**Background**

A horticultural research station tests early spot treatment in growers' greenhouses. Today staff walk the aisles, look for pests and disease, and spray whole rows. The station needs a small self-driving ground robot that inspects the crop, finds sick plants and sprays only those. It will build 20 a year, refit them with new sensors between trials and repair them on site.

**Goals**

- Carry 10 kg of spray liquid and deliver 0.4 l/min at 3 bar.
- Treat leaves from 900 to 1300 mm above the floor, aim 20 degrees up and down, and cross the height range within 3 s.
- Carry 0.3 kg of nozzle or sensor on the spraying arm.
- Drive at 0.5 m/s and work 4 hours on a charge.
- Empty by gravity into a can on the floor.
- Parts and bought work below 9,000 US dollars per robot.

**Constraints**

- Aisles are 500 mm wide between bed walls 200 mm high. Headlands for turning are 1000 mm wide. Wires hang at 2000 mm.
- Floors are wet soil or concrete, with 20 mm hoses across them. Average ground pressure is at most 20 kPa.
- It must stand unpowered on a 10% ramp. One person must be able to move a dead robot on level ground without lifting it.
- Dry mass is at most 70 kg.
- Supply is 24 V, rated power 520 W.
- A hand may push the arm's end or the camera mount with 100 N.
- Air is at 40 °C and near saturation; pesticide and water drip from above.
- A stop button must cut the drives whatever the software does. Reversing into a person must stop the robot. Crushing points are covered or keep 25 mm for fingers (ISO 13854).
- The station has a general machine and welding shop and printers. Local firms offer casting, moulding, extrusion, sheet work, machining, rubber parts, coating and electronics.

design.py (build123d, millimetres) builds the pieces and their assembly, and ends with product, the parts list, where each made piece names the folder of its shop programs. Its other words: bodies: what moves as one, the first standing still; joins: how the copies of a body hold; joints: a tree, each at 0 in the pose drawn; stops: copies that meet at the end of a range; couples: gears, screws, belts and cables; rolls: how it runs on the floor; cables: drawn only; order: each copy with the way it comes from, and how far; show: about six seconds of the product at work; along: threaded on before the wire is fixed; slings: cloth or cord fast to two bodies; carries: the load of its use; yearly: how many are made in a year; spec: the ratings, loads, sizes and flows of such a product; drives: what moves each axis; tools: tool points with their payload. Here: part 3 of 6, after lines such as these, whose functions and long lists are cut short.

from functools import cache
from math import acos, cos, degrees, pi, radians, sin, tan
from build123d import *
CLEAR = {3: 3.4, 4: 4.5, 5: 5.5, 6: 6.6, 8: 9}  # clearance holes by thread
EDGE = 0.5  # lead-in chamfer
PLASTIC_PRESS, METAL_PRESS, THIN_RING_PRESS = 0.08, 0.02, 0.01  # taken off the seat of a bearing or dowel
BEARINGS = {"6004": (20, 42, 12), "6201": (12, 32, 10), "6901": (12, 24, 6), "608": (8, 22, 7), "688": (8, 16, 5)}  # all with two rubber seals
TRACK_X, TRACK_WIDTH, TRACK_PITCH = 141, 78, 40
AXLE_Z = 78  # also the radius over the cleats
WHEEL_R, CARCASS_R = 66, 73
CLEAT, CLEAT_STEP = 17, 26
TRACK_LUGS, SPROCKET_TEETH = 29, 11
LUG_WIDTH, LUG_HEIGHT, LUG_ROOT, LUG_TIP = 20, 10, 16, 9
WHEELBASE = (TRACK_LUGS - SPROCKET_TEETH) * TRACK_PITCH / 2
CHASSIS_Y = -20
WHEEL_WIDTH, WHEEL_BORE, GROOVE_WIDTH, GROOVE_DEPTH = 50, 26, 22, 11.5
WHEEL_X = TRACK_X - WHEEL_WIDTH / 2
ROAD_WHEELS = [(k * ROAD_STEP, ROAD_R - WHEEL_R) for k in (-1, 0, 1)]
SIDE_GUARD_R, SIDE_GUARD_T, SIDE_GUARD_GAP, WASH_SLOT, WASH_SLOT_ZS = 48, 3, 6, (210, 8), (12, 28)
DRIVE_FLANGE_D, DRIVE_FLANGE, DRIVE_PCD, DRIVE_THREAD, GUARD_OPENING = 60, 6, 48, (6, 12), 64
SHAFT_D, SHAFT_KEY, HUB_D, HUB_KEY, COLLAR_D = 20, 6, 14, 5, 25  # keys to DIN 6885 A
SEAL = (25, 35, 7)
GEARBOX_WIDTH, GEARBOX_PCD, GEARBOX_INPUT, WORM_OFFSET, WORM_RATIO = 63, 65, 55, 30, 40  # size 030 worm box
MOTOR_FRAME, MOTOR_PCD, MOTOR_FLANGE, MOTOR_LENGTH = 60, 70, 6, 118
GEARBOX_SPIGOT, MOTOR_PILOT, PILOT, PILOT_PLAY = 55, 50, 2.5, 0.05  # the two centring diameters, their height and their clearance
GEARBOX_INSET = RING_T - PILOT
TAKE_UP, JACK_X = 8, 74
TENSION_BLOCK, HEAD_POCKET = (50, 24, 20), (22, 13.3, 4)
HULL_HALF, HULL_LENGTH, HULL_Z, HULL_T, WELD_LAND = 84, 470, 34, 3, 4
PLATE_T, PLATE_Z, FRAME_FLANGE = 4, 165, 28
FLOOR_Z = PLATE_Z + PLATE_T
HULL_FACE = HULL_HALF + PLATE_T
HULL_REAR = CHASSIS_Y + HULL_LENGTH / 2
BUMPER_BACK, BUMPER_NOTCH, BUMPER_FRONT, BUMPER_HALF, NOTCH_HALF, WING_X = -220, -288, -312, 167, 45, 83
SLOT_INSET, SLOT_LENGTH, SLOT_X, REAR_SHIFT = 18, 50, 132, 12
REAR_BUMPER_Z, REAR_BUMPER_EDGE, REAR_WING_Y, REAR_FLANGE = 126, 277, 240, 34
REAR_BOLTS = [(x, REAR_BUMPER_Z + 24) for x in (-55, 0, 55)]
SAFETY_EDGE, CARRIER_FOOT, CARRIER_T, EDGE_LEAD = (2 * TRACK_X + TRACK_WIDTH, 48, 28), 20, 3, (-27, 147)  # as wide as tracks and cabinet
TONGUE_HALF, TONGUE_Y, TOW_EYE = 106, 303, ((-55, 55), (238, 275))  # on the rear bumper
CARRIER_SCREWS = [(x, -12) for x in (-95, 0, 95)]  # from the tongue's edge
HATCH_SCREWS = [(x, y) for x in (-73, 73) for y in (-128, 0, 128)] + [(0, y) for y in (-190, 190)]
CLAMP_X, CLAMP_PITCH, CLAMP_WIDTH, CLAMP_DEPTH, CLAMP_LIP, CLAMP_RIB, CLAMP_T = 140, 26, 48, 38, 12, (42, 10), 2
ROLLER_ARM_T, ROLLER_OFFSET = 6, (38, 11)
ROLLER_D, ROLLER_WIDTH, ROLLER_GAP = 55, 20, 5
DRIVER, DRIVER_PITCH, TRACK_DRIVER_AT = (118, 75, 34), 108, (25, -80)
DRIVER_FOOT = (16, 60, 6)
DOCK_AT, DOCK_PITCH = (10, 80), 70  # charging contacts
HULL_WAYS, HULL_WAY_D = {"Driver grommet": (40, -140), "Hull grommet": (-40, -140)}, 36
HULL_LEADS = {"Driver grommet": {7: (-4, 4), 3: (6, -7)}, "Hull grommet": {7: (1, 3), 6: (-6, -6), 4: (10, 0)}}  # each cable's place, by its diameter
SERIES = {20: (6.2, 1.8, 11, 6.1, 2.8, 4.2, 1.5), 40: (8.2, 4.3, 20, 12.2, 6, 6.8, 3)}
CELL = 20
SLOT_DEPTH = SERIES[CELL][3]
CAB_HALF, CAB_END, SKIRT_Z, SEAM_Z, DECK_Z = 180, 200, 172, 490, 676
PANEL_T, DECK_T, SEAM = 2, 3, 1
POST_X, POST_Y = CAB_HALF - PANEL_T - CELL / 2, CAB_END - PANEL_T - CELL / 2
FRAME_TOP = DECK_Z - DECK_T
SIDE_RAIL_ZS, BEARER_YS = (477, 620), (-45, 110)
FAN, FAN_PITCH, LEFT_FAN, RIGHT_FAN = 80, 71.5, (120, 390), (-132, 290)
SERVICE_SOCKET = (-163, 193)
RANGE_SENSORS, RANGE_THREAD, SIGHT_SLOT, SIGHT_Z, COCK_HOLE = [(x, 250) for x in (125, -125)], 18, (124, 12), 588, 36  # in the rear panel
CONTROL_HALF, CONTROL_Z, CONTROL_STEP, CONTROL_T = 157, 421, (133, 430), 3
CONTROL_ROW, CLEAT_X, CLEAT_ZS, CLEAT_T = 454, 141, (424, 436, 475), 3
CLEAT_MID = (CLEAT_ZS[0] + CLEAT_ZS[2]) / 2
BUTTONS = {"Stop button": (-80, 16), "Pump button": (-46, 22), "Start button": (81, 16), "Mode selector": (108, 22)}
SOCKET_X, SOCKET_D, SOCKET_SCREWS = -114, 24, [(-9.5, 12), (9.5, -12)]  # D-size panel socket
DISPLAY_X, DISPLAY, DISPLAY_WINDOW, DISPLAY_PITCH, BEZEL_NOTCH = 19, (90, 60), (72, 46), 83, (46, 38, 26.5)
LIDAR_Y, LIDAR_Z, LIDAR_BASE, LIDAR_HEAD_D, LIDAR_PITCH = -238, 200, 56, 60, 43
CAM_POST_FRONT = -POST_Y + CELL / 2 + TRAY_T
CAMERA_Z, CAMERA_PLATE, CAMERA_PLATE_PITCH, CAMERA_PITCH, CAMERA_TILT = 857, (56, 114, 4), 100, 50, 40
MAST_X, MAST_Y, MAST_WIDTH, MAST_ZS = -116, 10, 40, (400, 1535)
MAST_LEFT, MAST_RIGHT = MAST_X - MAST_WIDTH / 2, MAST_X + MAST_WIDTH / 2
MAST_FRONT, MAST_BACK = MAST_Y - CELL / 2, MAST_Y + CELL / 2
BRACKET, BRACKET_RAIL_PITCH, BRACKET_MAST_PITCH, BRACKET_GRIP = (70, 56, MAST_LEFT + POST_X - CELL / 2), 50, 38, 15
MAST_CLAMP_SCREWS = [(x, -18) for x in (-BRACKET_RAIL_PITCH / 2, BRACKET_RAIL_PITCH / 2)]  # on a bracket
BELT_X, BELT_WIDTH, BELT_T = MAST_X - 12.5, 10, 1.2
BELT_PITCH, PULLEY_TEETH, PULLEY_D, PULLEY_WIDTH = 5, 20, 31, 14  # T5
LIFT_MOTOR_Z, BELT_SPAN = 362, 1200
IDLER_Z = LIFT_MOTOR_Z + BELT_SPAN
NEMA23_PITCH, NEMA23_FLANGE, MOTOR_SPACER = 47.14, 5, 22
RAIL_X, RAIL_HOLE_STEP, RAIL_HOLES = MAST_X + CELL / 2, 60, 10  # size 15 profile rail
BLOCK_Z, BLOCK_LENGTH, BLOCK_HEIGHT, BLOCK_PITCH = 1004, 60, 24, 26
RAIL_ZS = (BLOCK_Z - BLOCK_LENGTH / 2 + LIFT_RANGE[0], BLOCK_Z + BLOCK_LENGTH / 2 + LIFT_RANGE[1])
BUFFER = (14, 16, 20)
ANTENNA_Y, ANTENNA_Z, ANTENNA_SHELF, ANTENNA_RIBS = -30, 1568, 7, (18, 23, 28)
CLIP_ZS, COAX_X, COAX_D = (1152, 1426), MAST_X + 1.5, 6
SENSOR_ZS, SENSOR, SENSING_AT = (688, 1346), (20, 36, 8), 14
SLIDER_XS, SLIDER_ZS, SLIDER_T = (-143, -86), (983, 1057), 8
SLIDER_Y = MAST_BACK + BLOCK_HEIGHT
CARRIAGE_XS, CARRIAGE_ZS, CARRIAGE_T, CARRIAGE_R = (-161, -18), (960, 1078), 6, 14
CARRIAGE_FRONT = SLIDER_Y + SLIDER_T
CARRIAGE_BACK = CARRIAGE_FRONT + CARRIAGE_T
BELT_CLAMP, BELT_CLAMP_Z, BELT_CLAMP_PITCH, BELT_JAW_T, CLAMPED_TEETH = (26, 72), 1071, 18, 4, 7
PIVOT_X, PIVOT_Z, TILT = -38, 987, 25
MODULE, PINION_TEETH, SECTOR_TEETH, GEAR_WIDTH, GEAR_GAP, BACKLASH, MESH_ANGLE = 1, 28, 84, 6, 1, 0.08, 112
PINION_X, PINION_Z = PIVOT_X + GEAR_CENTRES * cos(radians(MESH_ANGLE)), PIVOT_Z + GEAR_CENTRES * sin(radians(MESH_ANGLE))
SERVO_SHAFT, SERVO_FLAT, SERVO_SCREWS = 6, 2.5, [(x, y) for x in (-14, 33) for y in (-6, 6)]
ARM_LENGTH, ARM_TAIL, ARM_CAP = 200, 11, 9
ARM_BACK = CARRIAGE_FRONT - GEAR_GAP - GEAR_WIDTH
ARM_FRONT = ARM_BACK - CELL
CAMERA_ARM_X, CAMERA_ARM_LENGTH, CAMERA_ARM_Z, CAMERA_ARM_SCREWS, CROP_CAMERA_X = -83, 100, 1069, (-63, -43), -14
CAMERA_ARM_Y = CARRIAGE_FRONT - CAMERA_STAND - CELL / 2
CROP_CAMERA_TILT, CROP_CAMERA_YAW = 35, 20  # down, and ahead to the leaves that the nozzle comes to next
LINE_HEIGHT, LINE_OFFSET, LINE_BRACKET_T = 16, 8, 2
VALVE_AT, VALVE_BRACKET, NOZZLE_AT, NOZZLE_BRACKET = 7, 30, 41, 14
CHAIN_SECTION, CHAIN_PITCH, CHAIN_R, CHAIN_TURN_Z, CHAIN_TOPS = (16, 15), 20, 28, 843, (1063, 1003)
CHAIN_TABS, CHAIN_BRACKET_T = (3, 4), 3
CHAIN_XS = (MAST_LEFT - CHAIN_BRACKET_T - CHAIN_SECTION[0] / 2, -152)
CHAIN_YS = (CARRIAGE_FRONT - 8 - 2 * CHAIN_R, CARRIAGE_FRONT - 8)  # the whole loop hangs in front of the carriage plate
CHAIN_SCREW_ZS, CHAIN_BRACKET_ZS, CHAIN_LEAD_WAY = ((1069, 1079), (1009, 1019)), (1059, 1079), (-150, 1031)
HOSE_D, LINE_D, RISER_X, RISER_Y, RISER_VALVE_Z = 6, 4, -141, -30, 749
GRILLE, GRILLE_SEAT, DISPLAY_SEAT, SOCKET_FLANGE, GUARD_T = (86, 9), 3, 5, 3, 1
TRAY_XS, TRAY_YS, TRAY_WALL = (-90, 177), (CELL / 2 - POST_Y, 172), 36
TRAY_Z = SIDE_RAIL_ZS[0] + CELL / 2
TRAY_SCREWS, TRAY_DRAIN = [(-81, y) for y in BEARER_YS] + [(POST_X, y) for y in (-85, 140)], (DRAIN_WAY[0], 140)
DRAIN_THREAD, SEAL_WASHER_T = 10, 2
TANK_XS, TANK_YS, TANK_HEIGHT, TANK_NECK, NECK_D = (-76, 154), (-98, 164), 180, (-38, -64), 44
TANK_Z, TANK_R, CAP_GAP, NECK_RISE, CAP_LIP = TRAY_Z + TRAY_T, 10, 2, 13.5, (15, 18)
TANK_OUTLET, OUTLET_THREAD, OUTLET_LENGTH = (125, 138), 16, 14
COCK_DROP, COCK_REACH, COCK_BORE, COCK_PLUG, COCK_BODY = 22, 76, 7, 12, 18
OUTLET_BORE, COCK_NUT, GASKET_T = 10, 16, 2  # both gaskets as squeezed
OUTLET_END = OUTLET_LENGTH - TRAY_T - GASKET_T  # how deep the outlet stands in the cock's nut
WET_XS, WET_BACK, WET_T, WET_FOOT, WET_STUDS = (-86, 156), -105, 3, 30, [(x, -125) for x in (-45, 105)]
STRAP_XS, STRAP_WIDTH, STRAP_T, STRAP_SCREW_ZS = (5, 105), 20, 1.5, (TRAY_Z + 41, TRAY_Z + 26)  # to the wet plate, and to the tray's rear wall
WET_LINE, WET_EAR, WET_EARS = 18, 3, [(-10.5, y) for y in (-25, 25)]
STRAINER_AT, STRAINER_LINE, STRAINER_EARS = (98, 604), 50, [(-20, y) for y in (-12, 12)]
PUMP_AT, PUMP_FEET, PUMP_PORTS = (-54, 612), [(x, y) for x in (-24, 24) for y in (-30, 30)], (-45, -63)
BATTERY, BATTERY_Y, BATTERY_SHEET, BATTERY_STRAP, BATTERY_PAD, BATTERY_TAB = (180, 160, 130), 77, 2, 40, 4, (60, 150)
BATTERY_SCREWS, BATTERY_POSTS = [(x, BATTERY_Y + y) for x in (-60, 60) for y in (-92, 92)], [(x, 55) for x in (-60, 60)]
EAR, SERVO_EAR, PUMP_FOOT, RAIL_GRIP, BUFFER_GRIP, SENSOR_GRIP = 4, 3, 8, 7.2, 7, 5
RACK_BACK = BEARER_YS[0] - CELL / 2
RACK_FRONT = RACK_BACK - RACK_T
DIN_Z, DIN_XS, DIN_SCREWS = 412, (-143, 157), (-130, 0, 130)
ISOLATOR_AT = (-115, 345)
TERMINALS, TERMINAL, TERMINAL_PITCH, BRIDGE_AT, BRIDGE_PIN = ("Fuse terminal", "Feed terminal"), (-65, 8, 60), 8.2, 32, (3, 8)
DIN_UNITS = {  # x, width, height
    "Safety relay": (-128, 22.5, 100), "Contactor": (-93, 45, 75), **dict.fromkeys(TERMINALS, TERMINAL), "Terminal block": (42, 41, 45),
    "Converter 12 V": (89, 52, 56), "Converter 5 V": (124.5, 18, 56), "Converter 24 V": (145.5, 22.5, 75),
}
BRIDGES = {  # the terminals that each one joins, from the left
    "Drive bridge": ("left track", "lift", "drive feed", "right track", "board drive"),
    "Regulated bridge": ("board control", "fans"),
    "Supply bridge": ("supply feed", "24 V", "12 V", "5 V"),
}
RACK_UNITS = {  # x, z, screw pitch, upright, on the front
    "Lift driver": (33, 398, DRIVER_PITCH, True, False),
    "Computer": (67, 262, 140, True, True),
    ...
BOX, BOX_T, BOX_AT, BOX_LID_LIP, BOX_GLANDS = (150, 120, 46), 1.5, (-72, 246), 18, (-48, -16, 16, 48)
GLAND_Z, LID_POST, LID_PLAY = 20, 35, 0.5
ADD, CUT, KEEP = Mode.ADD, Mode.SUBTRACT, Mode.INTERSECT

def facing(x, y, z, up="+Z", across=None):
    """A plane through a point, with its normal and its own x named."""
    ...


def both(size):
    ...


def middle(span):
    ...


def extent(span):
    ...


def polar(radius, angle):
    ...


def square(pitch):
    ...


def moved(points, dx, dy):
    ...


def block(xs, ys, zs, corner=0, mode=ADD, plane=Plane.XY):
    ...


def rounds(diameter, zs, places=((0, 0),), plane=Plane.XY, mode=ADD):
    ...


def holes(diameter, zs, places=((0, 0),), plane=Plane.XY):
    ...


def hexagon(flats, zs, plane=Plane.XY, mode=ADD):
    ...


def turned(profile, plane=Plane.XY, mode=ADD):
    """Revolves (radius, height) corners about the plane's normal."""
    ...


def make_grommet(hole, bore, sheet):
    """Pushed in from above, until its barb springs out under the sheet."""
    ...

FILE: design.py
@cache
def make_membrane_grommet(name):
    """Its raised top is a membrane that grips each cable, so no drip falls into the hull."""
    top = PLATE_T + 10
    with BuildPart() as grommet:
        add(make_grommet(HULL_WAY_D, HULL_WAY_D - 6, PLATE_T))
        rounds(HULL_WAY_D - 2, (PLATE_T, top))
        holes(HULL_WAY_D - 6, (PLATE_T, top - 2))
        for diameter, place in HULL_LEADS[name].items():
            holes(diameter, (top - 2, top), [place])
    return grommet.part


@cache
def make_guard_plug():
    """Pushed in from outside, and pulled out by its rim."""
    r, t = GUARD_OPENING / 2, SIDE_GUARD_T
    with BuildPart() as plug:
        turned([(r - 2.5, -2), (r - EDGE, -2), (r + 1.2, 0), (r, 0), (r, t), (r + 3, t), (r + 3, t + 2), (0, t + 2), (0, t), (r - 2.5, t)])
    return plug.part


@cache
def make_grommet_strip(length, sheet):
    """A channel over a cut edge; the origin is on the edge, and z points out of the sheet."""
    with BuildPart() as strip:
        block(both(length), both(sheet + 2), (-3, 1))
        block(both(length), both(sheet), (-3, 0), mode=CUT)
    return strip.part


@cache
def make_pad(length, width, thickness):
    with BuildPart() as pad:
        block(both(length), both(width), (0, thickness))
    return pad.part


@cache
def make_end_cap(cell, thickness):
    with BuildPart() as cap:
        block(both(cell), both(cell), (0, thickness), SERIES[cell][6])
        chamfer(cap.edges().group_by(Axis.Z)[-1], 0.8)
        rounds(SERIES[cell][5] + 0.06, (-8, 0))
    return cap.part


# ---------------------------------------------------------------- bought pieces: chassis


def track_stations():
    """Where each lug lies: the origin is its wheel's centre or the line between the two, and x points outward."""
    half_turn, places = SPROCKET_TEETH * TRACK_PITCH / 2, []
    for k in range(TRACK_LUGS):
        lap, s = divmod(k * TRACK_PITCH + half_turn / 2, half_turn + WHEELBASE)
        here = Location((WHEELBASE / 2 - max(s - half_turn, 0), 0), min(s / half_turn, 1) * 180 - 90)
        places.append(Rot(0, 0, 180 * lap) * here)
    return places


@cache
def make_track():
    with BuildSketch() as cleats:
        with Locations(*[p * Pos(CARCASS_R + 2, 0) for p in track_stations()]):
            Rectangle(8, CLEAT)
        SlotCenterToCenter(WHEELBASE, 2 * AXLE_Z, mode=KEEP)
    with BuildPart() as track:
        with BuildSketch():
            SlotCenterToCenter(WHEELBASE, 2 * CARCASS_R)
            SlotCenterToCenter(WHEELBASE, 2 * WHEEL_R, mode=CUT)
        extrude(amount=TRACK_WIDTH / 2, both=True)
        for k in (-1, 0, 1):
            extrude(Pos(0, 0, k * CLEAT_STEP - CLEAT / 2) * cleats.sketch, CLEAT, dir=(0, 0, 1))
        with BuildSketch(Plane.XY.offset(-LUG_WIDTH / 2)):  # drive lugs
            with Locations(*track_stations()):
                Polygon((WHEEL_R - LUG_HEIGHT, -LUG_TIP / 2), (WHEEL_R + 1, -LUG_ROOT / 2), (WHEEL_R + 1, LUG_ROOT / 2),
                    (WHEEL_R - LUG_HEIGHT, LUG_TIP / 2), align=None)
        extrude(amount=LUG_WIDTH)
    return track.part


@cache
def make_roller():
    """Polyurethane tyre on a hub with a ring of blind holes in each face, for two 608 bearings."""
    r, half, land = ROLLER_D / 2, ROLLER_WIDTH / 2, ROLLER_GAP / 2
    seat = (BEARINGS["608"][1] - PLASTIC_PRESS) / 2
    with BuildPart() as roller:
        with BuildSketch(Plane.XZ):
            with BuildLine():
                Polyline((r - 8, half), (seat, half), (seat, land), (8, land), (8, -land), (seat, -land), (seat, -half), (r - 8, -half))
                ThreePointArc((r - 8, -half), (r, 0), (r - 8, half))
            make_face()
        revolve()
        for zs in ((half - 5, half), (-half, 5 - half)):
            holes(5, zs, [polar(15.8, 30 * k) for k in range(12)])
    return roller.part


WORM_AXIS = facing(0, WORM_OFFSET, -GEARBOX_WIDTH / 2, "+X")
GEARBOX_HOLES = [polar(GEARBOX_PCD / 2, 45 + 90 * k) for k in range(4)]
MOTOR_HOLES = [polar(MOTOR_PCD / 2, 45 + 90 * k) for k in range(4)]


@cache
def make_gearbox():
    """The origin is on the output axis, at the end of the spigot that stands out of the bolt face; the motor lies toward -x."""
    mid = -GEARBOX_WIDTH / 2
    with BuildPart() as box:
        block(both(80), (-40, 57), (3 - GEARBOX_WIDTH, -3), 8)
        rounds(75, (PILOT - GEARBOX_WIDTH, -PILOT))
        rounds(GEARBOX_SPIGOT - PILOT_PLAY, (-GEARBOX_WIDTH, 0))
        rounds(44, (8 - GEARBOX_INPUT, -39), plane=WORM_AXIS)
        block(both(MOTOR_FRAME), both(MOTOR_FRAME), (-GEARBOX_INPUT, 8 - GEARBOX_INPUT), 4, plane=WORM_AXIS)
        holes(25.1, (-GEARBOX_WIDTH, 0))
        holes(46, (mid - 10.1, mid + 10.1))
        holes(19, (-GEARBOX_INPUT, 32), plane=WORM_AXIS)
        holes(MOTOR_PILOT, (-GEARBOX_INPUT, PILOT + 0.5 - GEARBOX_INPUT), plane=WORM_AXIS)
        holes(6, (-PILOT - 12, -PILOT), GEARBOX_HOLES)
        holes(4, (-GEARBOX_INPUT, 8 - GEARBOX_INPUT), MOTOR_HOLES, WORM_AXIS)
    return box.part


@cache
def make_worm_wheel():
    mid = -GEARBOX_WIDTH / 2
    with BuildPart() as wheel:
        rounds(25, (-GEARBOX_WIDTH, 0))
        rounds(43, (mid - 10, mid + 10))
        holes(HUB_D, (-GEARBOX_WIDTH, 0))
        block((0, HUB_D / 2 + 2.3), both(HUB_KEY), (-GEARBOX_WIDTH, 0), mode=CUT)
    return wheel.part


@cache
def make_worm():
    """The origin is on the motor's flange."""
    with BuildPart() as worm:
        turned([(0, 0.5), (9.45, 0.5), (9.45, 28), (8, 28), (8, GEARBOX_INPUT + 25), (9.45, GEARBOX_INPUT + 25), (9.45, GEARBOX_INPUT + 31.9),
            (0, GEARBOX_INPUT + 31.9)])
        holes(11, (0, 24))
        block((0, 7.3), both(4), (0, 24), mode=CUT)
    return worm.part


@cache
def make_track_motor():
    with BuildPart() as motor:
        block(both(MOTOR_FRAME), both(MOTOR_FRAME), (22 - MOTOR_LENGTH, 0), 4)
        holes(15, (-MOTOR_LENGTH, -MOTOR_FLANGE), square(MOTOR_FRAME - 8))
        rounds(52, (-MOTOR_LENGTH, 22 - MOTOR_LENGTH))  # encoder
        block((MOTOR_FRAME / 2, MOTOR_FRAME / 2 + 10), both(16), (-92, -72), 1)  # cable outlet
        rounds(MOTOR_PILOT - PILOT_PLAY, (0, PILOT))
        holes(20, (0, PILOT))
        holes(CLEAR[4], (-MOTOR_FLANGE, 0), MOTOR_HOLES)
        holes(11.1, (-92, 0))
        holes(31, (-80.1, -14.9))
    return motor.part


@cache
def make_track_rotor():
    with BuildPart() as rotor:
        rounds(11, (-91, 23))
        rounds(30, (-80, -15))
        block((0, 7), both(4), (4, 20))
    return rotor.part


@cache
def make_lip_seal():
    bore, outside, width = SEAL
    with BuildPart() as seal:
        turned([(outside / 2, 0), (outside / 2, width), (bore / 2 + 1, width), (bore / 2, 2), (bore / 2, 1), (bore / 2 + 1.5, 1), (bore / 2 + 2.2, width - 1.5),
            (outside / 2 - 1.5, width - 1.5), (outside / 2 - 1.5, 0)])
    return seal.part


def eared_case(length, width, height, pitch):
    """A case on a base plate with a screw hole at each end."""
    block(both(length), both(width), (0, EAR), 3)
    block(both(pitch - 12), both(width), (EAR, height), 2)
    holes(CLEAR[4], (0, EAR), [(x, 0) for x in both(pitch)])


@cache
def make_driver():
    length, width, height = DRIVER
    with BuildPart() as driver:
        eared_case(length, width, height - 8, DRIVER_PITCH)
        for y in range(-12, 36, 8):
            block(both(DRIVER_PITCH - 16), (y, y + 2), (height - 8, height))
        block(both(80), (2 - width / 2, 14 - width / 2), (height - 8, height))  # terminals
    return driver.part


@cache
def make_dock_contact():
    with BuildPart() as dock:
        eared_case(DOCK_PITCH + 12, 34, 16, DOCK_PITCH)
        for x in both(30):
            block((x - 9, x + 9), both(24), (16, 21), 3)
    return dock.part


@cache
def make_edge_carrier():
    """The origin is on top of the rear bumper's tongue, at its edge"""
    length, _, height = SAFETY_EDGE
    with BuildPart() as carrier:
        block(both(length), (-CARRIER_FOOT, 0), (0, CARRIER_T))
        block(both(length), (-CARRIER_T, 0), (0, height))
        holes(CLEAR[4], (0, CARRIER_T), CARRIER_SCREWS)
    return carrier.part


@cache
def make_safety_edge():
    """A hollow rubber profile that covers tracks and bumper and gives 30 after it has switched; it then still stands 23 beyond the rear rollers"""
    length, depth, height = SAFETY_EDGE
    with BuildPart() as edge:
        for wall, mode in ((0, ADD), (2.5, CUT)):
            with BuildSketch(Plane.YZ) as section:
                with Locations((depth / 2, height / 2)):
                    Rectangle(depth - 2 * wall, height - 2 * wall)
                fillet(section.vertices().group_by(Axis.X)[-1], 12 - wall)
            extrude(section.sketch, length / 2, both=True, mode=mode)
    return edge.part


@cache
def make_range_sensor():
    """The origin is on the rear panel's face"""
    r = RANGE_THREAD / 2
    with BuildPart() as sensor:
        turned([(0, -50), (6, -50), (6, -40), (r, -40), (r, 0), (r + 3, 0), (r + 3, 4), (r - 1, 5), (r - 1, 4), (0, 4)])
    return sensor.part


# ---------------------------------------------------------------- bought pieces: controls and sensors


def button_body(barrel, bezel, height, base=0):
    """The origin is on the panel's face; the contact block passes through the hole."""
    turned([(0, -30), (barrel / 2 - 1, -30), (barrel / 2 - 1, -12), (barrel / 2, -12), (barrel / 2, base), (bezel / 2, base), (bezel / 2, height - 1),
        (bezel / 2 - 1, height), (0, height)])
    block(both(8), both(5), (-35, -30))


@cache
def make_button(name):
    bezel, height, base = {"Stop button": (20, 12, 0), "Pump button": (26, 10, 0), "Start button": (18, 4, GUARD_T), "Mode selector": (26, 9, 0)}[name]
    with BuildPart() as button:
        button_body(BUTTONS[name][1], bezel, height, base)
    return button.part


@cache
def make_stop_mushroom():
    with BuildPart() as head:
        turned([(0, 12), (7, 12), (7, 19), (15, 21), (15, 30), (0, 30)])
        fillet(head.edges().group_by(Axis.Z)[-1], 4)
    return head.part


@cache
def make_button_cap(diameter, low, high):
    with BuildPart() as cap:
        rounds(diameter, (low, high))
        fillet(cap.edges().group_by(Axis.Z)[-1], 0.8)
    return cap.part


@cache
def make_selector_knob():
    with BuildPart() as knob:
        rounds(20, (9, 13))
        with BuildSketch(Plane.XY.offset(13)):
            SlotOverall(20, 6, rotation=50)
        extrude(amount=10)
    return knob.part


@cache
def make_button_guard():
    with BuildPart() as guard:
        block(both(23), both(32), (0, 9), 1.5)
        block(both(21), both(27), (GUARD_T, 9), mode=CUT)
        holes(16, (0, GUARD_T))
    return guard.part


@cache
def make_panel_socket():
    with BuildPart() as socket:
        block(both(26), both(31), (0, SOCKET_FLANGE), 3)
        rounds(22, (SOCKET_FLANGE, 6))  # rubber cap
        block((6, 14), both(8), (SOCKET_FLANGE, 5), 1)
        rounds(SOCKET_D - 0.4, (-24, 0))
        holes(CLEAR[3], (0, SOCKET_FLANGE), SOCKET_SCREWS)
    return socket.part


@cache
def make_service_socket():
    with BuildPart() as socket:
        turned([(0, -14), (6, -14), (6, 0), (9, 0), (9, 3), (7.5, 3), (7.5, 5), (9, 5), (9, 10), (8, 11), (0, 11)])
    return socket.part


@cache
def make_display_bezel():
    width, height = DISPLAY
    with BuildPart() as bezel:
        with BuildSketch():
            RectangleRounded(width, height, 14)
            with Locations(*[(0, s * (height / 2 + 98.5)) for s in (-1, 1)]):
                Circle(100, mode=CUT)
        extrude(amount=7)
        block(both(75), both(50), (4, 7), 9, CUT)
        mouth, floor, inset = BEZEL_NOTCH
        with BuildSketch(Plane.XY.offset(7)):  # a shallow notch in the upper and the lower rim
            with PolarLocations(0, 2):
                Polygon((-floor / 2, inset), (floor / 2, inset), (mouth / 2, height / 2), (-mouth / 2, height / 2), align=None)
        extrude(amount=-1.5, mode=CUT)
        block(both(DISPLAY_WINDOW[0] - 1), both(DISPLAY_WINDOW[1] - 1), (-17, 0), 2)
        screws = [(x, 0) for x in both(DISPLAY_PITCH)]
        holes(CLEAR[3], (0, 7), screws)
        holes(6, (DISPLAY_SEAT, 7), screws)
    return bezel.part


@cache
def make_display_face():
    with BuildPart() as face:
        block(both(75), both(50), (4, 7), 9)
        block(both(46), both(35), (6, 7), mode=CUT)
        rounds(6.5, (7, 8.5), [(30, y) for y in (-14, -4.7, 4.7, 14)])
        rounds(3, (7, 7.5), [(-30, y) for y in (-11, -3.7, 3.7, 11)])
    return face.part


@cache
def make_display_screen():
    with BuildPart() as screen:
        block(both(46), both(35), (6, 6.6))
    return screen.part


@cache
def make_fan():
    with BuildPart() as fan:
        block(both(FAN), both(FAN), (0, 25), 4)
        holes(FAN - 4, (0, 25))
        rounds(32, (0, 24))
        with PolarLocations(26, 4, 45):
            Box(26, 4, 3, align=(Align.CENTER, Align.CENTER, Align.MIN))
        with Locations(*[Rot(0, 0, 360 / 7 * k) * Pos(25, 0, 14) * Rot(40, 0, 0) for k in range(7)]):
            Box(22, 18, 1.2)
        holes(CLEAR[4], (0, 25), square(FAN_PITCH))
    return fan.part


@cache
def make_fan_grille():
    size, height = GRILLE
    with BuildPart() as grille:
        block(both(size), both(size), (0, height - 3), 4)
        holes(FAN - 6, (0, height - 3))
        for k in range(-6, 7):
            block(both(size - (26 if abs(k) > 4 else 0)), (6.4 * k - 1.4, 6.4 * k + 1.4), (height - 5, height))
        holes(CLEAR[4], (0, height), square(FAN_PITCH))
        holes(8.4, (GRILLE_SEAT, height), square(FAN_PITCH))
    return grille.part


@cache
def make_lidar():
    with BuildPart() as lidar:
        block(both(LIDAR_BASE), both(LIDAR_BASE), (0, 20), 12)
        turned([(0, 20), (LIDAR_HEAD_D / 2, 20), (LIDAR_HEAD_D / 2, 34), (LIDAR_HEAD_D / 2 - 1.5, 34), (LIDAR_HEAD_D / 2 - 1.5, 36), (LIDAR_HEAD_D / 2, 36),
            (LIDAR_HEAD_D / 2 - 1, 48), (0, 48)])
        holes(3, (0, 6), square(LIDAR_PITCH))
    return lidar.part


CAMERA_BALL = Plane(Pos(0, 0, 46) * Rot(CAMERA_TILT, 0, 0))


@cache
def make_camera_base():
    with BuildPart() as base:
        with BuildSketch(Plane.XZ):
            with BuildLine():
                Polyline((33.5, 43), (0, 43), (0, 0), (44, 0), (44, 12))
                ThreePointArc((44, 12), (41.3, 28.4), (33.5, 43))
            make_face()
        revolve()
        with Locations(CAMERA_BALL):
            Sphere(32, mode=CUT)
        holes(58, (0, 30), plane=CAMERA_BALL)
        holes(4, (0, 8), [(0, y) for y in both(CAMERA_PITCH)])
    return base.part


@cache
def make_camera_ball():
    with BuildPart() as ball:
        with BuildSketch(Plane.XZ):
            with BuildLine():
                Polyline(polar(32, 30), (27.7, 26), (26.7, 27), (25.5, 27), (25.5, 25), (0, 25), (0, -32))
                ThreePointArc((0, -32), polar(32, -30), polar(32, 30))
            make_face()
        revolve()
    return ball.part


@cache
def make_camera_window():
    with BuildPart() as window:
        rounds(51, (25, 27))
        block(both(18), both(40), (26.5, 27), 2, CUT)
        holes(10, (26, 27))
    return window.part


CROP_LENS = Plane(Pos(0, 0, 9) * Rot(0, 0, CROP_CAMERA_YAW) * Rot(0, 90 - CROP_CAMERA_TILT, 0))


@cache
def make_crop_camera():
    """It hangs under the upper arm, so z points down."""
    with BuildPart() as camera:
        turned([(0, -5), (2, -5), (2, 0), (7, 0), (7, 2), (3, 3), (3, 8), (0, 8)])
        turned([(0, -5), (4, -5), (6.5, -2), (6.5, 11), (0, 11)], CROP_LENS)
    return camera.part


@cache
def make_crop_lens():
    with BuildPart() as lens:
        turned([(0, 11), (5.5, 11), (5.5, 18), (4, 18), (4, 16), (0, 16)], CROP_LENS)
    return lens.part


@cache
def make_antenna():
    with BuildPart() as antenna:
        turned([(0, -4), (5, -4), (5, -12), (8, -12), (8, 0), (16.5, 0), (16.5, 14), (14.5, 24), (14.5, 142), (4.5, 142), (3.6, 201), (0, 201)])
        rims = antenna.edges().filter_by(GeomType.CIRCLE)
        fillet(rims.group_by(Axis.Z)[-2].sort_by(SortBy.RADIUS)[-1], 9)
        fillet(antenna.edges().group_by(Axis.Z)[-1], 2.5)
        for k, z in enumerate(ANTENNA_RIBS):
            rounds(32.5 - k, (z, z + 1.5))
    return antenna.part


@cache
def make_antenna_plug():
    with BuildPart() as plug:
        turned([(0, -4), (5, -4), (5, -27), (6, -27), (6, -33), (4, -33), (4, -38), (0, -38)])
    return plug.part


@cache
def make_plug_boot():
    with BuildPart() as boot:
        turned([(COAX_D / 2, -38), (5, -38), (5, -44), (4, -54), (COAX_D / 2, -54)])
    return boot.part


@cache
def make_uwb_tag():
    """The origin is under the deck, on the antenna's stud."""
    with BuildPart() as tag:
        block(both(24), (-34, 12), (-18, 0), 3)
        rounds(6.35, (0, DECK_T + 6))
    return tag.part


@cache
def make_uwb_antenna():
    with BuildPart() as rod:
        turned([(3.175, 0), (5, 0), (5, 110), (4, 168), (2.5, 170), (0, 170), (0, 8), (3.175, 8)])
    return rod.part


@cache
def make_limit_sensor():
    width, length, height = SENSOR
    with BuildPart() as sensor:
        block((-width / 2, width / 2 + 2), (0, length / 2), (0, height), 1)
        holes(CLEAR[4], (0, height), [(0, 8)])
        holes(8, (SENSOR_GRIP, height), [(0, 8)])
    return sensor.part


@cache
def make_sensor_plug():
    width, length, height = SENSOR
    with BuildPart() as plug:
        block((-width / 2, width / 2), (-length / 2, 0), (0, height), 1)
    return plug.part


# ---------------------------------------------------------------- bought pieces: lift and arm


@cache
def make_lift_motor():
    with BuildPart() as motor:
        block(both(57), both(57), (-82, 0), 4)
        holes(15, (-82, -NEMA23_FLANGE), square(NEMA23_PITCH + 4))
        rounds(54, (-112, -82))  # brake
        rounds(44, (-126, -112))  # encoder
        rounds(38.1, (0, 1.6))
        holes(5.2, (-NEMA23_FLANGE, 0), square(NEMA23_PITCH))
        holes(8.1, (-120, 1.6))
        holes(35, (-68.1, -11.9))
    return motor.part


@cache
def make_lift_rotor():
    with BuildPart() as rotor:
        rounds(8, (-119, 21))
        rounds(34, (-68, -12))
        block((3.5, 5), both(8), (2, 21), mode=CUT)
    return rotor.part


def toothed_pulley():
    """T5, with a flange at each side; the origin is in the belt's middle."""
    half = PULLEY_WIDTH / 2
    with BuildSketch(Plane.XY.offset(1 - half)) as rim:
        Circle(PULLEY_D / 2)
        with PolarLocations(PULLEY_D / 2, PULLEY_TEETH):
            Rectangle(2.8, 2.2, mode=CUT)
    extrude(rim.sketch, PULLEY_WIDTH - 2)
    for zs in ((-half, 1 - half), (half - 1, half)):
        rounds(PULLEY_D + 4, zs)


PULLEY_SCREW_Z = -PULLEY_WIDTH / 2 - 2.7


@cache
def make_lift_pulley():
    with BuildPart() as pulley:
        toothed_pulley()
        rounds(24, (-PULLEY_WIDTH / 2 - 5.5, -PULLEY_WIDTH / 2))
        holes(8, both(30))
        holes(3, (0, 12), plane=facing(0, 0, PULLEY_SCREW_Z, "+X"))
    return pulley.part


@cache
def make_lift_idler():
    seat_d, seat = BEARINGS["688"][1] - THIN_RING_PRESS, BEARINGS["688"][2]
    with BuildPart() as pulley:
        toothed_pulley()
        holes(seat_d - 3, both(PULLEY_WIDTH))
        for s in (-1, 1):
            holes(seat_d, (s * PULLEY_WIDTH / 2, s * (PULLEY_WIDTH / 2 - seat)))
    return pulley.part


@cache
def make_belt():
    with BuildPart() as belt:
        with BuildSketch():
            SlotCenterToCenter(BELT_SPAN, PULLEY_D + 2 * BELT_T)
            SlotCenterToCenter(BELT_SPAN, PULLEY_D, mode=CUT)
        extrude(amount=BELT_WIDTH / 2, both=True)
    return belt.part


RAIL_SCREW_STEPS = [(k - (RAIL_HOLES - 1) / 2) * RAIL_HOLE_STEP for k in range(RAIL_HOLES)]

@cache
def make_lift_rail():
    length = both(extent(RAIL_ZS))
    with BuildPart() as part:
        block(both(15), length, (0, 12.5))
        for s in (-1, 1):
            block((s * 6, s * 8), length, (6.5, 9.5), mode=CUT)
        holes(CLEAR[4], (0, 12.5), [(0, y) for y in RAIL_SCREW_STEPS])
        holes(7.5, (RAIL_GRIP, 12.5), [(0, y) for y in RAIL_SCREW_STEPS])
    return part.part


@cache
def make_lift_block():
    length = both(BLOCK_LENGTH)
    with BuildPart() as part:
        block(both(33), length, (4.5, BLOCK_HEIGHT - 1))
        block(both(34), both(BLOCK_LENGTH - 18), (4.5, BLOCK_HEIGHT))
        block(both(15.1), length, (0, 12.55), mode=CUT)
        for s in (-1, 1):
            block((s * 6.05, s * 8), length, (6.55, 9.45))
        holes(4, (BLOCK_HEIGHT - 7.5, BLOCK_HEIGHT), square(BLOCK_PITCH))
    return part.part


@cache
def make_lift_buffer():
    width, length, height = BUFFER
    with BuildPart() as buffer:
        block(both(width), both(length), (0, height), 2)
        holes(CLEAR[4], (0, height))
        holes(8, (BUFFER_GRIP, height))
    return buffer.part


def chain_links():
    """The links from the mast's end down, round and up to the carriage; each has z along the chain and y toward the bend's centre."""
    down, up = (top - CHAIN_TURN_Z for top in CHAIN_TOPS)
    links = [facing(CHAIN_XS[0], CHAIN_YS[0], CHAIN_TURN_Z + CHAIN_PITCH * (k + 0.5)) for k in range(round(down / CHAIN_PITCH))]
    for k in range(5):
        angle = 36 * (k + 0.5)
        y, z = polar(CHAIN_R, 180 + angle)
        links.append(Plane(Pos(CHAIN_XS[0] + (CHAIN_XS[1] - CHAIN_XS[0]) * angle / 180, middle(CHAIN_YS) + y, CHAIN_TURN_Z + z) * Rot(angle, 0, 0)))
    return links + [facing(CHAIN_XS[1], CHAIN_YS[1], CHAIN_TURN_Z + CHAIN_PITCH * (k + 0.5), "-Z") for k in range(round(up / CHAIN_PITCH))]


CHAIN_HOME = Pos(-CHAIN_XS[0], -CHAIN_YS[0], -CHAIN_TOPS[0])
CHAIN_ENDS = [Plane(CHAIN_HOME * face.location) for face in (facing(MAST_LEFT - CHAIN_BRACKET_T, CHAIN_YS[0], 0, "-X"), facing(CHAIN_XS[1], CARRIAGE_FRONT, 0, "-Y"))]


def chain_tab(k, hole):
    through, zs = (0, CHAIN_TABS[k]), CHAIN_SCREW_ZS[k]
    block(both(CHAIN_SECTION[0] - 2), (CHAIN_TOPS[k] - 8, zs[1] + 5), through, 2, plane=CHAIN_ENDS[k])
    holes(hole, through, [(0, z) for z in zs], CHAIN_ENDS[k])


@cache
def make_cable_chain():
    """The origin is at the top of its fixed end. Its moving leg is still 65 long at the bottom of the stroke, and its fixed leg 45 at the top."""
    width, height = CHAIN_SECTION
    with BuildPart() as link:
        block(both(width), both(height), both(CHAIN_PITCH - 11))
        block(both(width - 1), both(height - 3), both(CHAIN_PITCH + 2))
        block(both(width - 4), both(height - 3), both(CHAIN_PITCH + 2), mode=CUT)
    with BuildPart() as chain:
        with Locations(*[CHAIN_HOME * p.location for p in chain_links()]):
            add(link.part)
        chain_tab(0, CLEAR[4])
    return chain.part


@cache
def make_chain_end():
    """The chain's end bracket on the carriage, with two threaded inserts"""
    with BuildPart() as end:
        chain_tab(1, 4)
        add(make_cable_chain(), mode=CUT)
    return end.part


@cache
def make_servo():
    with BuildPart() as servo:
        block((-10, 29), both(20), (-36, 0), 2)
        block((-18, 37), both(20), (-SERVO_EAR, 0), 2)
        holes(CLEAR[3], (-SERVO_EAR, 0), SERVO_SCREWS)
        holes(9.1, (-10, 0))
        holes(14, (-10, -5.9))
    return servo.part


SERVO_SEAT = CARRIAGE_T + GEAR_GAP


@cache
def make_servo_output():
    end = SERVO_SEAT + GEAR_WIDTH - 0.2
    with BuildPart() as shaft:
        turned([(0, -9.9), (6.9, -9.9), (6.9, -6), (4.5, -6), (4.5, SERVO_SEAT), (SERVO_SHAFT / 2, SERVO_SEAT), (SERVO_SHAFT / 2, end), (0, end)])
        block((SERVO_FLAT, 4), both(8), (SERVO_SEAT, end), mode=CUT)
        holes(3, (end - 8, end))
    return shaft.part


LINE_AXIS = facing(0, 0, LINE_OFFSET, "+X")


def line_fitting(profile):
    """A push-in fitting along x, on a foot with one M3 hole."""
    turned(profile, LINE_AXIS)
    block(both(10), both(9), (0, LINE_OFFSET - 4), 1)
    holes(3, (0, 4.6))


@cache
def make_flow_valve():
    half = [(1.25, 5), (LINE_D / 2, 5), (LINE_D / 2, 16), (5.5, 16), (5.5, 14), (4.2, 14), (4.2, 13), (6, 13), (6, 5)]
    with BuildPart() as valve:
        line_fitting(half + [(r, -z) for r, z in half[::-1]])
        rounds(8, (LINE_OFFSET + 4, LINE_OFFSET + 8))
    return valve.part


@cache
def make_valve_knob():
    with BuildPart() as knob:
        turned([(0, LINE_OFFSET + 8), (4, LINE_OFFSET + 8), (4, LINE_OFFSET + 13), (3, LINE_OFFSET + 14), (0, LINE_OFFSET + 14)])
    return knob.part


@cache
def make_nozzle_body():
    with BuildPart() as body:
        line_fitting([(LINE_D / 2, -13), (4.5, -13), (4.5, -10), (6, -9), (6, 17), (4, 17), (4, 19), (5.5, 19), (5.5, 22), (3.5, 22), (3.5, 28), (5.5, 28),
            (5.5, 40), (4, 44), (1.25, 44), (1.25, -5), (LINE_D / 2, -5)])
    return body.part


@cache
def make_nozzle_tip():
    with BuildPart() as tip:
        turned([(1.25, 44), (3.5, 44), (3.5, 46), (5, 46), (5, 51), (3, 53), (0.4, 53), (0.4, 51), (1.25, 49)], LINE_AXIS)
    return tip.part


# ---------------------------------------------------------------- bought pieces: liquid and supply

NECK_AT, OUTLET_AT = moved([TANK_NECK, TANK_OUTLET], -middle(TANK_XS), -middle(TANK_YS))
NECK_TOP = DECK_Z + NECK_RISE - TANK_Z


@cache
def make_tank():
    length, width = extent(TANK_XS), extent(TANK_YS)
    with BuildPart() as tank:
        for wall, mode in ((0, ADD), (2, CUT)):
            with BuildPart(mode=mode) as skin:
                block(both(length - 2 * wall), both(width - 2 * wall), (wall, TANK_HEIGHT - wall))
                fillet(skin.edges(), TANK_R - wall)
                rounds(NECK_D - 2 * wall, (TANK_HEIGHT - 5, NECK_TOP), [NECK_AT])
                rounds(OUTLET_BORE if wall else OUTLET_THREAD, (-OUTLET_LENGTH, 5), [OUTLET_AT])  # the outlet, flush with the floor
    return tank.part


@cache
def make_tank_cap():
    """A ring nut that turns round the hose insert and draws it onto the neck, so the hoses don't twist. The origin is on the deck, which its rim clears."""
    low, high = CAP_LIP
    with BuildPart() as cap:
        turned([(NECK_D / 2, CAP_GAP), (38, CAP_GAP), (38, CAP_GAP + 2), (31, CAP_GAP + 2), (29, 16), (27, high), (16.3, high), (16.3, low), (NECK_D / 2, low)])
        block((-41, -30), both(14), (CAP_GAP, CAP_GAP + 4), 2)
    return cap.part


@cache
def make_cap_gland():
    """The hose insert, captive in the ring nut between its two flanges."""
    low, high = CAP_LIP[0], CAP_LIP[1] + 0.3
    with BuildPart() as gland:
        turned([(0, NECK_RISE), (NECK_D / 2 - 0.5, NECK_RISE), (NECK_D / 2 - 0.5, low), (16, low), (16, high), (22.5, high), (22.5, 21), (10, 21), (10, 33), (11, 33),
            (11, 47), (8.5, 52), (0, 52)])
        hexagon(22, (21, 26))
        hexagon(22.5, (35, 45))
        rounds(5.5, (21, 23), [polar(17, 45 + 90 * k) for k in range(4)])
        holes(HOSE_D + 0.2, (NECK_RISE, 52), [(0, y) for y in both(HOSE_D + 1)])
    return gland.part


def cock_seat(plane):
    """The body of a quarter-turn cock, with a lug that stops the handle both ways."""
    half = COCK_BODY / 2
    block(both(COCK_BODY), both(COCK_BODY), both(COCK_BODY), 2, plane=plane)
    block((3, half - 1), (1 - half, -3), (half, half + 3), plane=plane)
    holes(COCK_PLUG, (2 - half, half), plane=plane)


@cache
def make_cock_plug():
    """The handle lies along the bore."""
    half = COCK_BODY / 2
    with BuildPart() as plug:
        rounds(COCK_PLUG - 0.04, (2.05 - half, half - 0.05))
        rounds(6, (half - 1, half + 1))
        with BuildSketch(Plane.XY.offset(half + 0.05)):
            SlotOverall(24, 6)
        extrude(amount=5)
        holes(COCK_BORE, both(COCK_PLUG), plane=facing(0, 0, 0, "+X"))
    return plug.part


DRAIN_PLUG, SUCTION_PLUG = facing(0, COCK_REACH, -COCK_DROP), facing(0, 10 + COCK_BODY / 2, STRAINER_LINE, "+Z", "+Y")


@cache
def make_drain_cock():
    """Its union nut squeezes one gasket against the end of the tank's outlet, which keeps the liquid out of the thread, and another against
    the tray's underside, which shuts the tray's hole. The cock and its hose tail stand out behind the rear panel."""
    run, end = facing(0, 0, -COCK_DROP, "+Y"), COCK_REACH + 26
    with BuildPart() as cock:
        hexagon(24, (-COCK_NUT, 0))
        rounds(16, (-COCK_DROP - 7, -COCK_NUT))
        rounds(13, (0, COCK_REACH - COCK_PLUG / 2), plane=run)
        rounds(10, (COCK_REACH + COCK_PLUG / 2, end), plane=run)
        cock_seat(DRAIN_PLUG)
        holes(OUTLET_THREAD, (-OUTLET_END - GASKET_T, 0))
        holes(COCK_BORE + 2, (-COCK_DROP - COCK_BORE / 2 - 1, 0))
        holes(COCK_BORE, (0, end), plane=run)
    return cock.part


@cache
def make_tray_drain():
    """The origin is on the tray's floor."""
    r = DRAIN_THREAD / 2
    with BuildPart() as drain:
        turned([(2.5, 1), (r + 2, 1), (r + 2, 0), (r, 0), (r, -8), (3.2, -8), (3.2, -22), (2.5, -22)])
    return drain.part


@cache
def make_pump():
    """Diaphragm pump on four rubber feet; it hangs head down, with both ports on one side of the head."""
    with BuildPart() as pump:
        rounds(11, (0, PUMP_FOOT - 2), PUMP_FEET)
        block(both(60), both(74), (PUMP_FOOT - 2, PUMP_FOOT), 5)
        block(both(24), both(50), (PUMP_FOOT, 16))
        rounds(38, (-36, 42), [(0, 32)], facing(0, 0, 0, "+Y"))
        block(both(54), (-72, -36), (8, 58), 5)
        ports, side = [(y, WET_LINE) for y in PUMP_PORTS], facing(0, 0, 0, "+X")
        rounds(12, (22, 39), ports, side)
        holes(HOSE_D, (27, 39), ports, side)
        holes(CLEAR[4], (0, PUMP_FOOT), PUMP_FEET)
    return pump.part


def wet_unit(outlet=HOSE_D):
    """A valve body with a push-in port at each end, on a foot with two holes."""
    block(both(30), both(60), (0, WET_EAR), 3)
    block(both(28), both(40), (0, 28), 3)
    line = facing(0, 0, WET_LINE, "+Y")
    rounds(12, both(60), plane=line)
    holes(HOSE_D, (-30, 0), plane=line)
    holes(outlet, (0, 30), plane=line)
    holes(CLEAR[4], (0, WET_EAR), WET_EARS)


@cache
def make_strainer():
    """The tank's hose comes in on top, through a shut-off cock. The bowl hangs upright over the tray, with 60 of room to come off."""
    upright, outlet = facing(0, 0, STRAINER_LINE, "+Y"), facing(0, 0, STRAINER_LINE, "-X")
    with BuildPart() as part:
        block((-26, 10), both(36), (0, WET_EAR), 3)
        block(both(16), (-11, 5), (WET_EAR, STRAINER_LINE), 3)
        turned([(0, -52), (11, -50), (12.5, -18), (14, -18), (14, 6), (6.5, 6), (6.5, 38), (0, 38)], upright)
        rounds(11, (0, 26), plane=outlet)
        cock_seat(SUCTION_PLUG)
        holes(HOSE_D, (-HOSE_D, 38), plane=upright)
        holes(HOSE_D, (0, 26), plane=outlet)
        holes(CLEAR[4], (0, WET_EAR), STRAINER_EARS)
    return part.part


@cache
def make_pressure_sensor():
    """Its display faces the upper panel, beside the regulator's knob."""
    with BuildPart() as part:
        wet_unit()
        block(both(30), both(30), (28, 48), 3)
        block(both(14), both(24), (47, 48), 1, CUT)
    return part.part


@cache
def make_regulator():
    with BuildPart() as part:
        wet_unit()
        turned([(0, 28), (13, 28), (9, 46), (12, 46), (12, 58), (0, 58)])
        relief = facing(0, 0, 34, "+Y")
        rounds(10, (0, 26), plane=relief)
        holes(HOSE_D, (16, 26), plane=relief)
    return part.part


@cache
def make_spray_valve():
    with BuildPart() as part:
        wet_unit(LINE_D)
        block(both(24), both(30), (28, 56), 3)
        hexagon(10, (56, 60))
    return part.part


@cache
def make_battery():
    length, width, height = BATTERY
    with BuildPart() as battery:
        block(both(length), both(width), (0, height), 6)
        fillet(battery.edges().group_by(Axis.Z)[-1], 3)
        rounds(14, (height, height + 8), BATTERY_POSTS)  # at the rear, next to the opening
        block(both(100), (width / 2 - 16, width / 2), (height - 40, height - 15), mode=CUT)  # a hand grip
    return battery.part


@cache
def make_terminal_boot():
    """Pushed over a battery post and its lug."""
    with BuildPart() as boot:
        rounds(20, (0, 16))
        fillet(boot.edges().group_by(Axis.Z)[-1], 3)
        rounds(9, (0, 18), [(0, 10)], facing(0, 0, 0, "-Y"))
        holes(13.8, (0, 13))
        holes(5, (0, 18), [(0, 10)], facing(0, 0, 0, "-Y"))
    return boot.part


@cache
def make_din_rail():
    with BuildPart() as part:
        block(DIN_XS, both(27), (0, 7.5))
        block(DIN_XS, both(35), (6.5, 7.5))
        block(DIN_XS, both(25), (1, 7.5), mode=CUT)
        holes(CLEAR[4], (0, 1), [(x, 0) for x in DIN_SCREWS])
    return part.part


@cache
def make_din_unit(name):
    _, width, height = DIN_UNITS[name]
    with BuildPart() as unit:
        block(both(width), both(84), (3.5, 0.6 * height))
        block(both(width), both(45), (0.6 * height, height))
        block(both(width), both(34), (3.5, 7.5), mode=CUT)  # top-hat rail 35 x 7.5
        block(both(width), both(35), (6.5, 7.5), mode=CUT)
        for s in (-1, 1):  # the sprung catches
            block(both(width), (s * 19, s * 20.5), (3.5, 20), mode=CUT)
            block(both(width), (s * 16, s * 17.5), (7.5, 20), mode=CUT)
        if name in TERMINALS:  # the bridge's socket
            holes(BRIDGE_PIN[0], (0.6 * height - BRIDGE_PIN[1] - 1, 0.6 * height), [(0, BRIDGE_AT)])
    return unit.part


@cache
def make_bridge(name):
    """An insulated comb with a pin for each terminal; the origin is on the first pin."""
    pins, (diameter, length) = [(k * TERMINAL_PITCH, 0) for k in range(len(BRIDGES[name]))], BRIDGE_PIN
    with BuildPart() as bridge:
        block((-3, pins[-1][0] + 3), both(5), (0, 5), 1)
        rounds(diameter + METAL_PRESS, (-length, 0), pins)
    return bridge.part


@cache
def make_isolator():
    """The origin is on the panel's inner face; the studs point into the cabinet."""
    with BuildPart() as switch:
        turned([(0, -34), (19, -34), (21, -32), (21, 0), (11, 0), (11, 10), (0, 10)])
        rounds(8, (-46, -34), [(x, 0) for x in both(20)])
    return switch.part


@cache
def make_isolator_knob():
    with BuildPart() as knob:
        rounds(18, (10, 14))
        block(both(6), both(20), (14, 26), 2)
    return knob.part


@cache
def make_computer():
    pitch = RACK_UNITS["Computer"][2]
    with BuildPart() as computer:
        eared_case(pitch + 10, 110, 40, pitch)
        for y in range(-49, 50, 8):
            block(both(pitch - 16), (y, y + 2), (40, 52))
    return computer.part


@cache
def make_rack_unit(name, width, height):
    pitch = RACK_UNITS[name][2]
    with BuildPart() as unit:
        eared_case(pitch + 10, width, height, pitch)
    return unit.part


# ---------------------------------------------------------------- where each copy lies


def at(x, y, z, up="+Z", across=None):
    return facing(x, y, z, up, across).location


def on(frames, points=((0, 0),), z=0, turn=0, flip=False):
    """Places on each of the frames; flipped ones point the other way."""
    frames = frames if isinstance(frames, list) else [frames]
    return [frame * Pos(x, y, z) * Rot(0, 0, turn) * Rot(180 * flip, 0, 0) for frame in frames for x, y in points]


def along(frames, *heights):
    frames = frames if isinstance(frames, list) else [frames]
    return [frame * Pos(0, 0, z) for frame in frames for z in heights]


UPRIGHT = 90  # the turn of a screw whose slot runs along its own y
SIDES = [Pos(0, CHASSIS_Y, 0), Pos(0, CHASSIS_Y, 0) * Rot(0, 0, 180)]  # right, left
TRACK_FRAMES = [side * at(HULL_HALF, 0, AXLE_Z, "+X") for side in SIDES]
DRIVE_SEATS = on(TRACK_FRAMES, [(WHEELBASE / 2, 0)])
GEARBOXES = along(DRIVE_SEATS, -GEARBOX_INSET)
HUBS = [box * Rot(0, 0, turn) for box, turn in zip(GEARBOXES, (0, 180))]
SHAFTS = along(HUBS, GEARBOX_INSET + PLATE_T)
MOTORS = [box * WORM_AXIS.offset(-GEARBOX_INPUT).location for box in GEARBOXES]
IDLER_AXLES = on(TRACK_FRAMES, [(-WHEELBASE / 2, 0)])
ROAD_AXLES = on(TRACK_FRAMES, ROAD_WHEELS)
WHEELS = along(IDLER_AXLES + ROAD_AXLES, WHEEL_X - HULL_HALF)
SPROCKETS = along(SHAFTS, WHEEL_X - HULL_FACE)
GUARD_FACE = WHEEL_WIDTH + SIDE_GUARD_GAP + SIDE_GUARD_T  # from a wheel's inner face
JACKS = [side * at(JACK_X, -HULL_LENGTH / 2, AXLE_Z, "-Y") for side in SIDES]
HULL_FLOOR = at(0, CHASSIS_Y, HULL_Z)
TRACK_DRIVERS = [side * at(*TRACK_DRIVER_AT, HULL_Z + DRIVER_FOOT[2], "+Z", "+Y") for side in SIDES]
DOCK = at(DOCK_AT[0], HULL_REAR, DOCK_AT[1], "+Y")
REAR_EDGE = at(0, TONGUE_Y, REAR_BUMPER_Z + PLATE_T)

FRONT_SLOT_Y, REAR_SLOT_Y = BUMPER_FRONT + SLOT_INSET, REAR_BUMPER_EDGE - SLOT_INSET
CORNERS = [(s * CLAMP_X, FRONT_SLOT_Y, FLOOR_Z) for s in (1, -1)] + [(s * (CLAMP_X + REAR_SHIFT), REAR_SLOT_Y, REAR_BUMPER_Z) for s in (1, -1)]
CLAMP_TOPS = [at(x, y, z + PLATE_T + CLAMP_T) for x, y, z in CORNERS]
ROLLER_BOLTS = [at(x + ROLLER_OFFSET[0] * x / abs(x), y + ROLLER_OFFSET[1] * y / abs(y), z) for x, y, z in CORNERS]
ROLLER_STEP = ROLLER_GAP + BEARINGS["608"][2]
ROLLER_STACKS = along(ROLLER_BOLTS, -ROLLER_ARM_T - 2 * ROLLER_STEP - ROLLER_GAP)

FLOOR = at(0, 0, FLOOR_Z)
FRONT, REAR = at(0, PANEL_T - CAB_END, 0, "-Y"), at(0, CAB_END - PANEL_T, 0, "+Y")
LEFT, RIGHT = at(PANEL_T - CAB_HALF, 0, 0, "-X"), at(CAB_HALF - PANEL_T, 0, 0, "+X")
DECK = at(0, 0, FRAME_TOP)
JOINT_SEAT = CELL / 2 - SLOT_DEPTH
CLEATS = [at(s * (POST_X - CELL / 2), PANEL_T - CAB_END, CLEAT_MID, "+Y", way) for s, way in ((1, "+X"), (-1, "-X"))]
CONTROLS = {name: FRONT * Pos(x, CONTROL_ROW, CONTROL_T) for name, (x, _) in BUTTONS.items()}
DISPLAY_AT, SOCKET_AT = (FRONT * Pos(x, CONTROL_ROW, CONTROL_T) for x in (DISPLAY_X, SOCKET_X))
FANS = [LEFT * Pos(-LEFT_FAN[0], LEFT_FAN[1]), RIGHT * Pos(*RIGHT_FAN)]
SERVICE_AT = LEFT * Pos(-SERVICE_SOCKET[0], SERVICE_SOCKET[1], PANEL_T)
ISOLATOR = REAR * Pos(-ISOLATOR_AT[0], ISOLATOR_AT[1])
CAMERA_SEAT = at(0, CAM_POST_FRONT, CAMERA_Z, "-Y")
CAMERA_AT = CAMERA_SEAT * Pos(0, 0, CAMERA_PLATE[2])

ON_MAST_LEFT, ON_MAST_RIGHT = at(MAST_LEFT, MAST_Y, 0, "-X"), at(MAST_RIGHT, MAST_Y, 0, "+X")
ON_MAST_FRONT, ON_MAST_BACK = at(RAIL_X, MAST_FRONT, 0, "-Y"), at(RAIL_X, MAST_BACK, 0, "+Y")
MAST_BRACKETS = [at(CELL / 2 - POST_X, MAST_Y, z, "+X") for z in SIDE_RAIL_ZS]
LIFT_MOTOR, LIFT_PULLEY = (at(x, MAST_Y, LIFT_MOTOR_Z, "-X") for x in (MAST_LEFT + MOTOR_SPACER, BELT_X))
LIFT_IDLER = at(BELT_X, MAST_Y, IDLER_Z, "+X")
MAST_CLAMPS = on(MAST_BRACKETS, [(0, MAST_CLAMP_SCREWS[0][1])], BRACKET[2] + MAST_WIDTH)
MAST_TOP = at(MAST_X, MAST_Y, MAST_ZS[1])
CHEEKS = on([ON_MAST_LEFT, ON_MAST_RIGHT], [(0, IDLER_Z)])
BUFFERS = on(ON_MAST_BACK, [(0, RAIL_ZS[0] - BUFFER[1] / 2), (0, RAIL_ZS[1] + BUFFER[1] / 2)])
SENSORS = on(ON_MAST_RIGHT, [(0, z) for z in SENSOR_ZS])
CLIPS = on(ON_MAST_FRONT, [(0, z) for z in CLIP_ZS])
ANTENNA = at(MAST_X, ANTENNA_Y, ANTENNA_Z)

PLATE_FRONT, PLATE_BACK = at(0, CARRIAGE_FRONT, 0, "-Y"), at(0, CARRIAGE_BACK, 0, "-Y")
PIVOT = at(PIVOT_X, CARRIAGE_BACK, PIVOT_Z, "+Y")
SERVO = PLATE_BACK * Pos(PINION_X, PINION_Z)
SERVO_OUTPUT = SERVO * Rot(0, 0, MESH_ANGLE + 180 / PINION_TEETH)
SECTOR = at(PIVOT_X, CARRIAGE_FRONT - GEAR_GAP, PIVOT_Z, "-Y")
ARM_FACE, ARM = at(PIVOT_X, ARM_FRONT, PIVOT_Z, "-Y"), at(PIVOT_X - ARM_TAIL, ARM_BACK - CELL / 2, PIVOT_Z, "+X")
VALVE, NOZZLE = on(ARM_FACE, [(VALVE_AT, LINE_HEIGHT), (NOZZLE_AT, LINE_HEIGHT)], LINE_BRACKET_T)
RISER_VALVE = at(RISER_X, RISER_Y + LINE_OFFSET, RISER_VALVE_Z, "-Y", "+Z")
CROP_CAMERA = at(CROP_CAMERA_X, CAMERA_ARM_Y, CAMERA_ARM_Z - CELL / 2, "-Z")
BELT_BLOCK, FLAG = at(BELT_X, SLIDER_Y, BELT_CLAMP_Z, "-Y"), at(SLIDER_XS[1], 0, 0, "+X")

WET = at(0, WET_BACK, 0, "-Y")
STRAINER, DRAIN_COCK = WET * Pos(*STRAINER_AT, WET_T), at(*TANK_OUTLET, TRAY_Z - GASKET_T)
BATTERY_SEAT = at(0, BATTERY_Y, FLOOR_Z)
RACK_FACE, RACK_REAR = at(0, RACK_FRONT, 0, "-Y"), at(0, RACK_BACK, 0, "-Y")
RACK = {name: on(RACK_FACE if front else RACK_REAR, [(x, z)], turn=90 * upright * (1 if front else -1), flip=not front)[0]
    for name, (x, z, _, upright, front) in RACK_UNITS.items()}
CONTROL_BOX = RACK_FACE * Pos(*BOX_AT)
BOX_TOP = [CONTROL_BOX * at(x, BOX[1] / 2, GLAND_Z, "+Y") for x in BOX_GLANDS]
TRAY_FLOOR = at(0, 0, TANK_Z)
TRAY_SEATS = on(TRAY_FLOOR, TRAY_SCREWS[:2]) + on(TRAY_FLOOR, TRAY_SCREWS[2:], turn=UPRIGHT)
STRAP_FRONTS, STRAP_REARS = on(WET, [(x, STRAP_SCREW_ZS[0]) for x in STRAP_XS]), [at(x, TRAY_YS[1], STRAP_SCREW_ZS[1], "+Y") for x in STRAP_XS]

PLACES = {
    # chassis
    "Hull": [HULL_FLOOR],
    "Track frame": TRACK_FRAMES,
    "Hull nut M4": on(HULL_FLOOR, HATCH_SCREWS, HULL_T) + on(DOCK, [(x, 0) for x in both(DOCK_PITCH)], -HULL_T, flip=True),

    "Hull nut M6": on(at(0, HULL_REAR, 0, "+Y"), REAR_BOLTS, -HULL_T, flip=True),
    "Lead grommet": [at(EDGE_LEAD[0], HULL_REAR - HULL_T, EDGE_LEAD[1], "+Y")],
    "Axle": along(IDLER_AXLES + ROAD_AXLES, PLATE_T),
    "Axle washer": on(ROAD_AXLES, flip=True),
    "Axle bolt": on(ROAD_AXLES, z=-1.6, flip=True),
    "Tension block": along(IDLER_AXLES, -TENSION_BLOCK[2]),
    "Idler bolt": on(IDLER_AXLES, z=HEAD_POCKET[2] - TENSION_BLOCK[2], flip=True),
    "Jack washer": JACKS,
    "Jack screw": along(JACKS, 1.6),
    "Idler": WHEELS[:2],
    "Road wheel": WHEELS[2:],
    "Wheel bearing inner": along(WHEELS, 0, WHEEL_WIDTH - BEARINGS["6201"][2]),
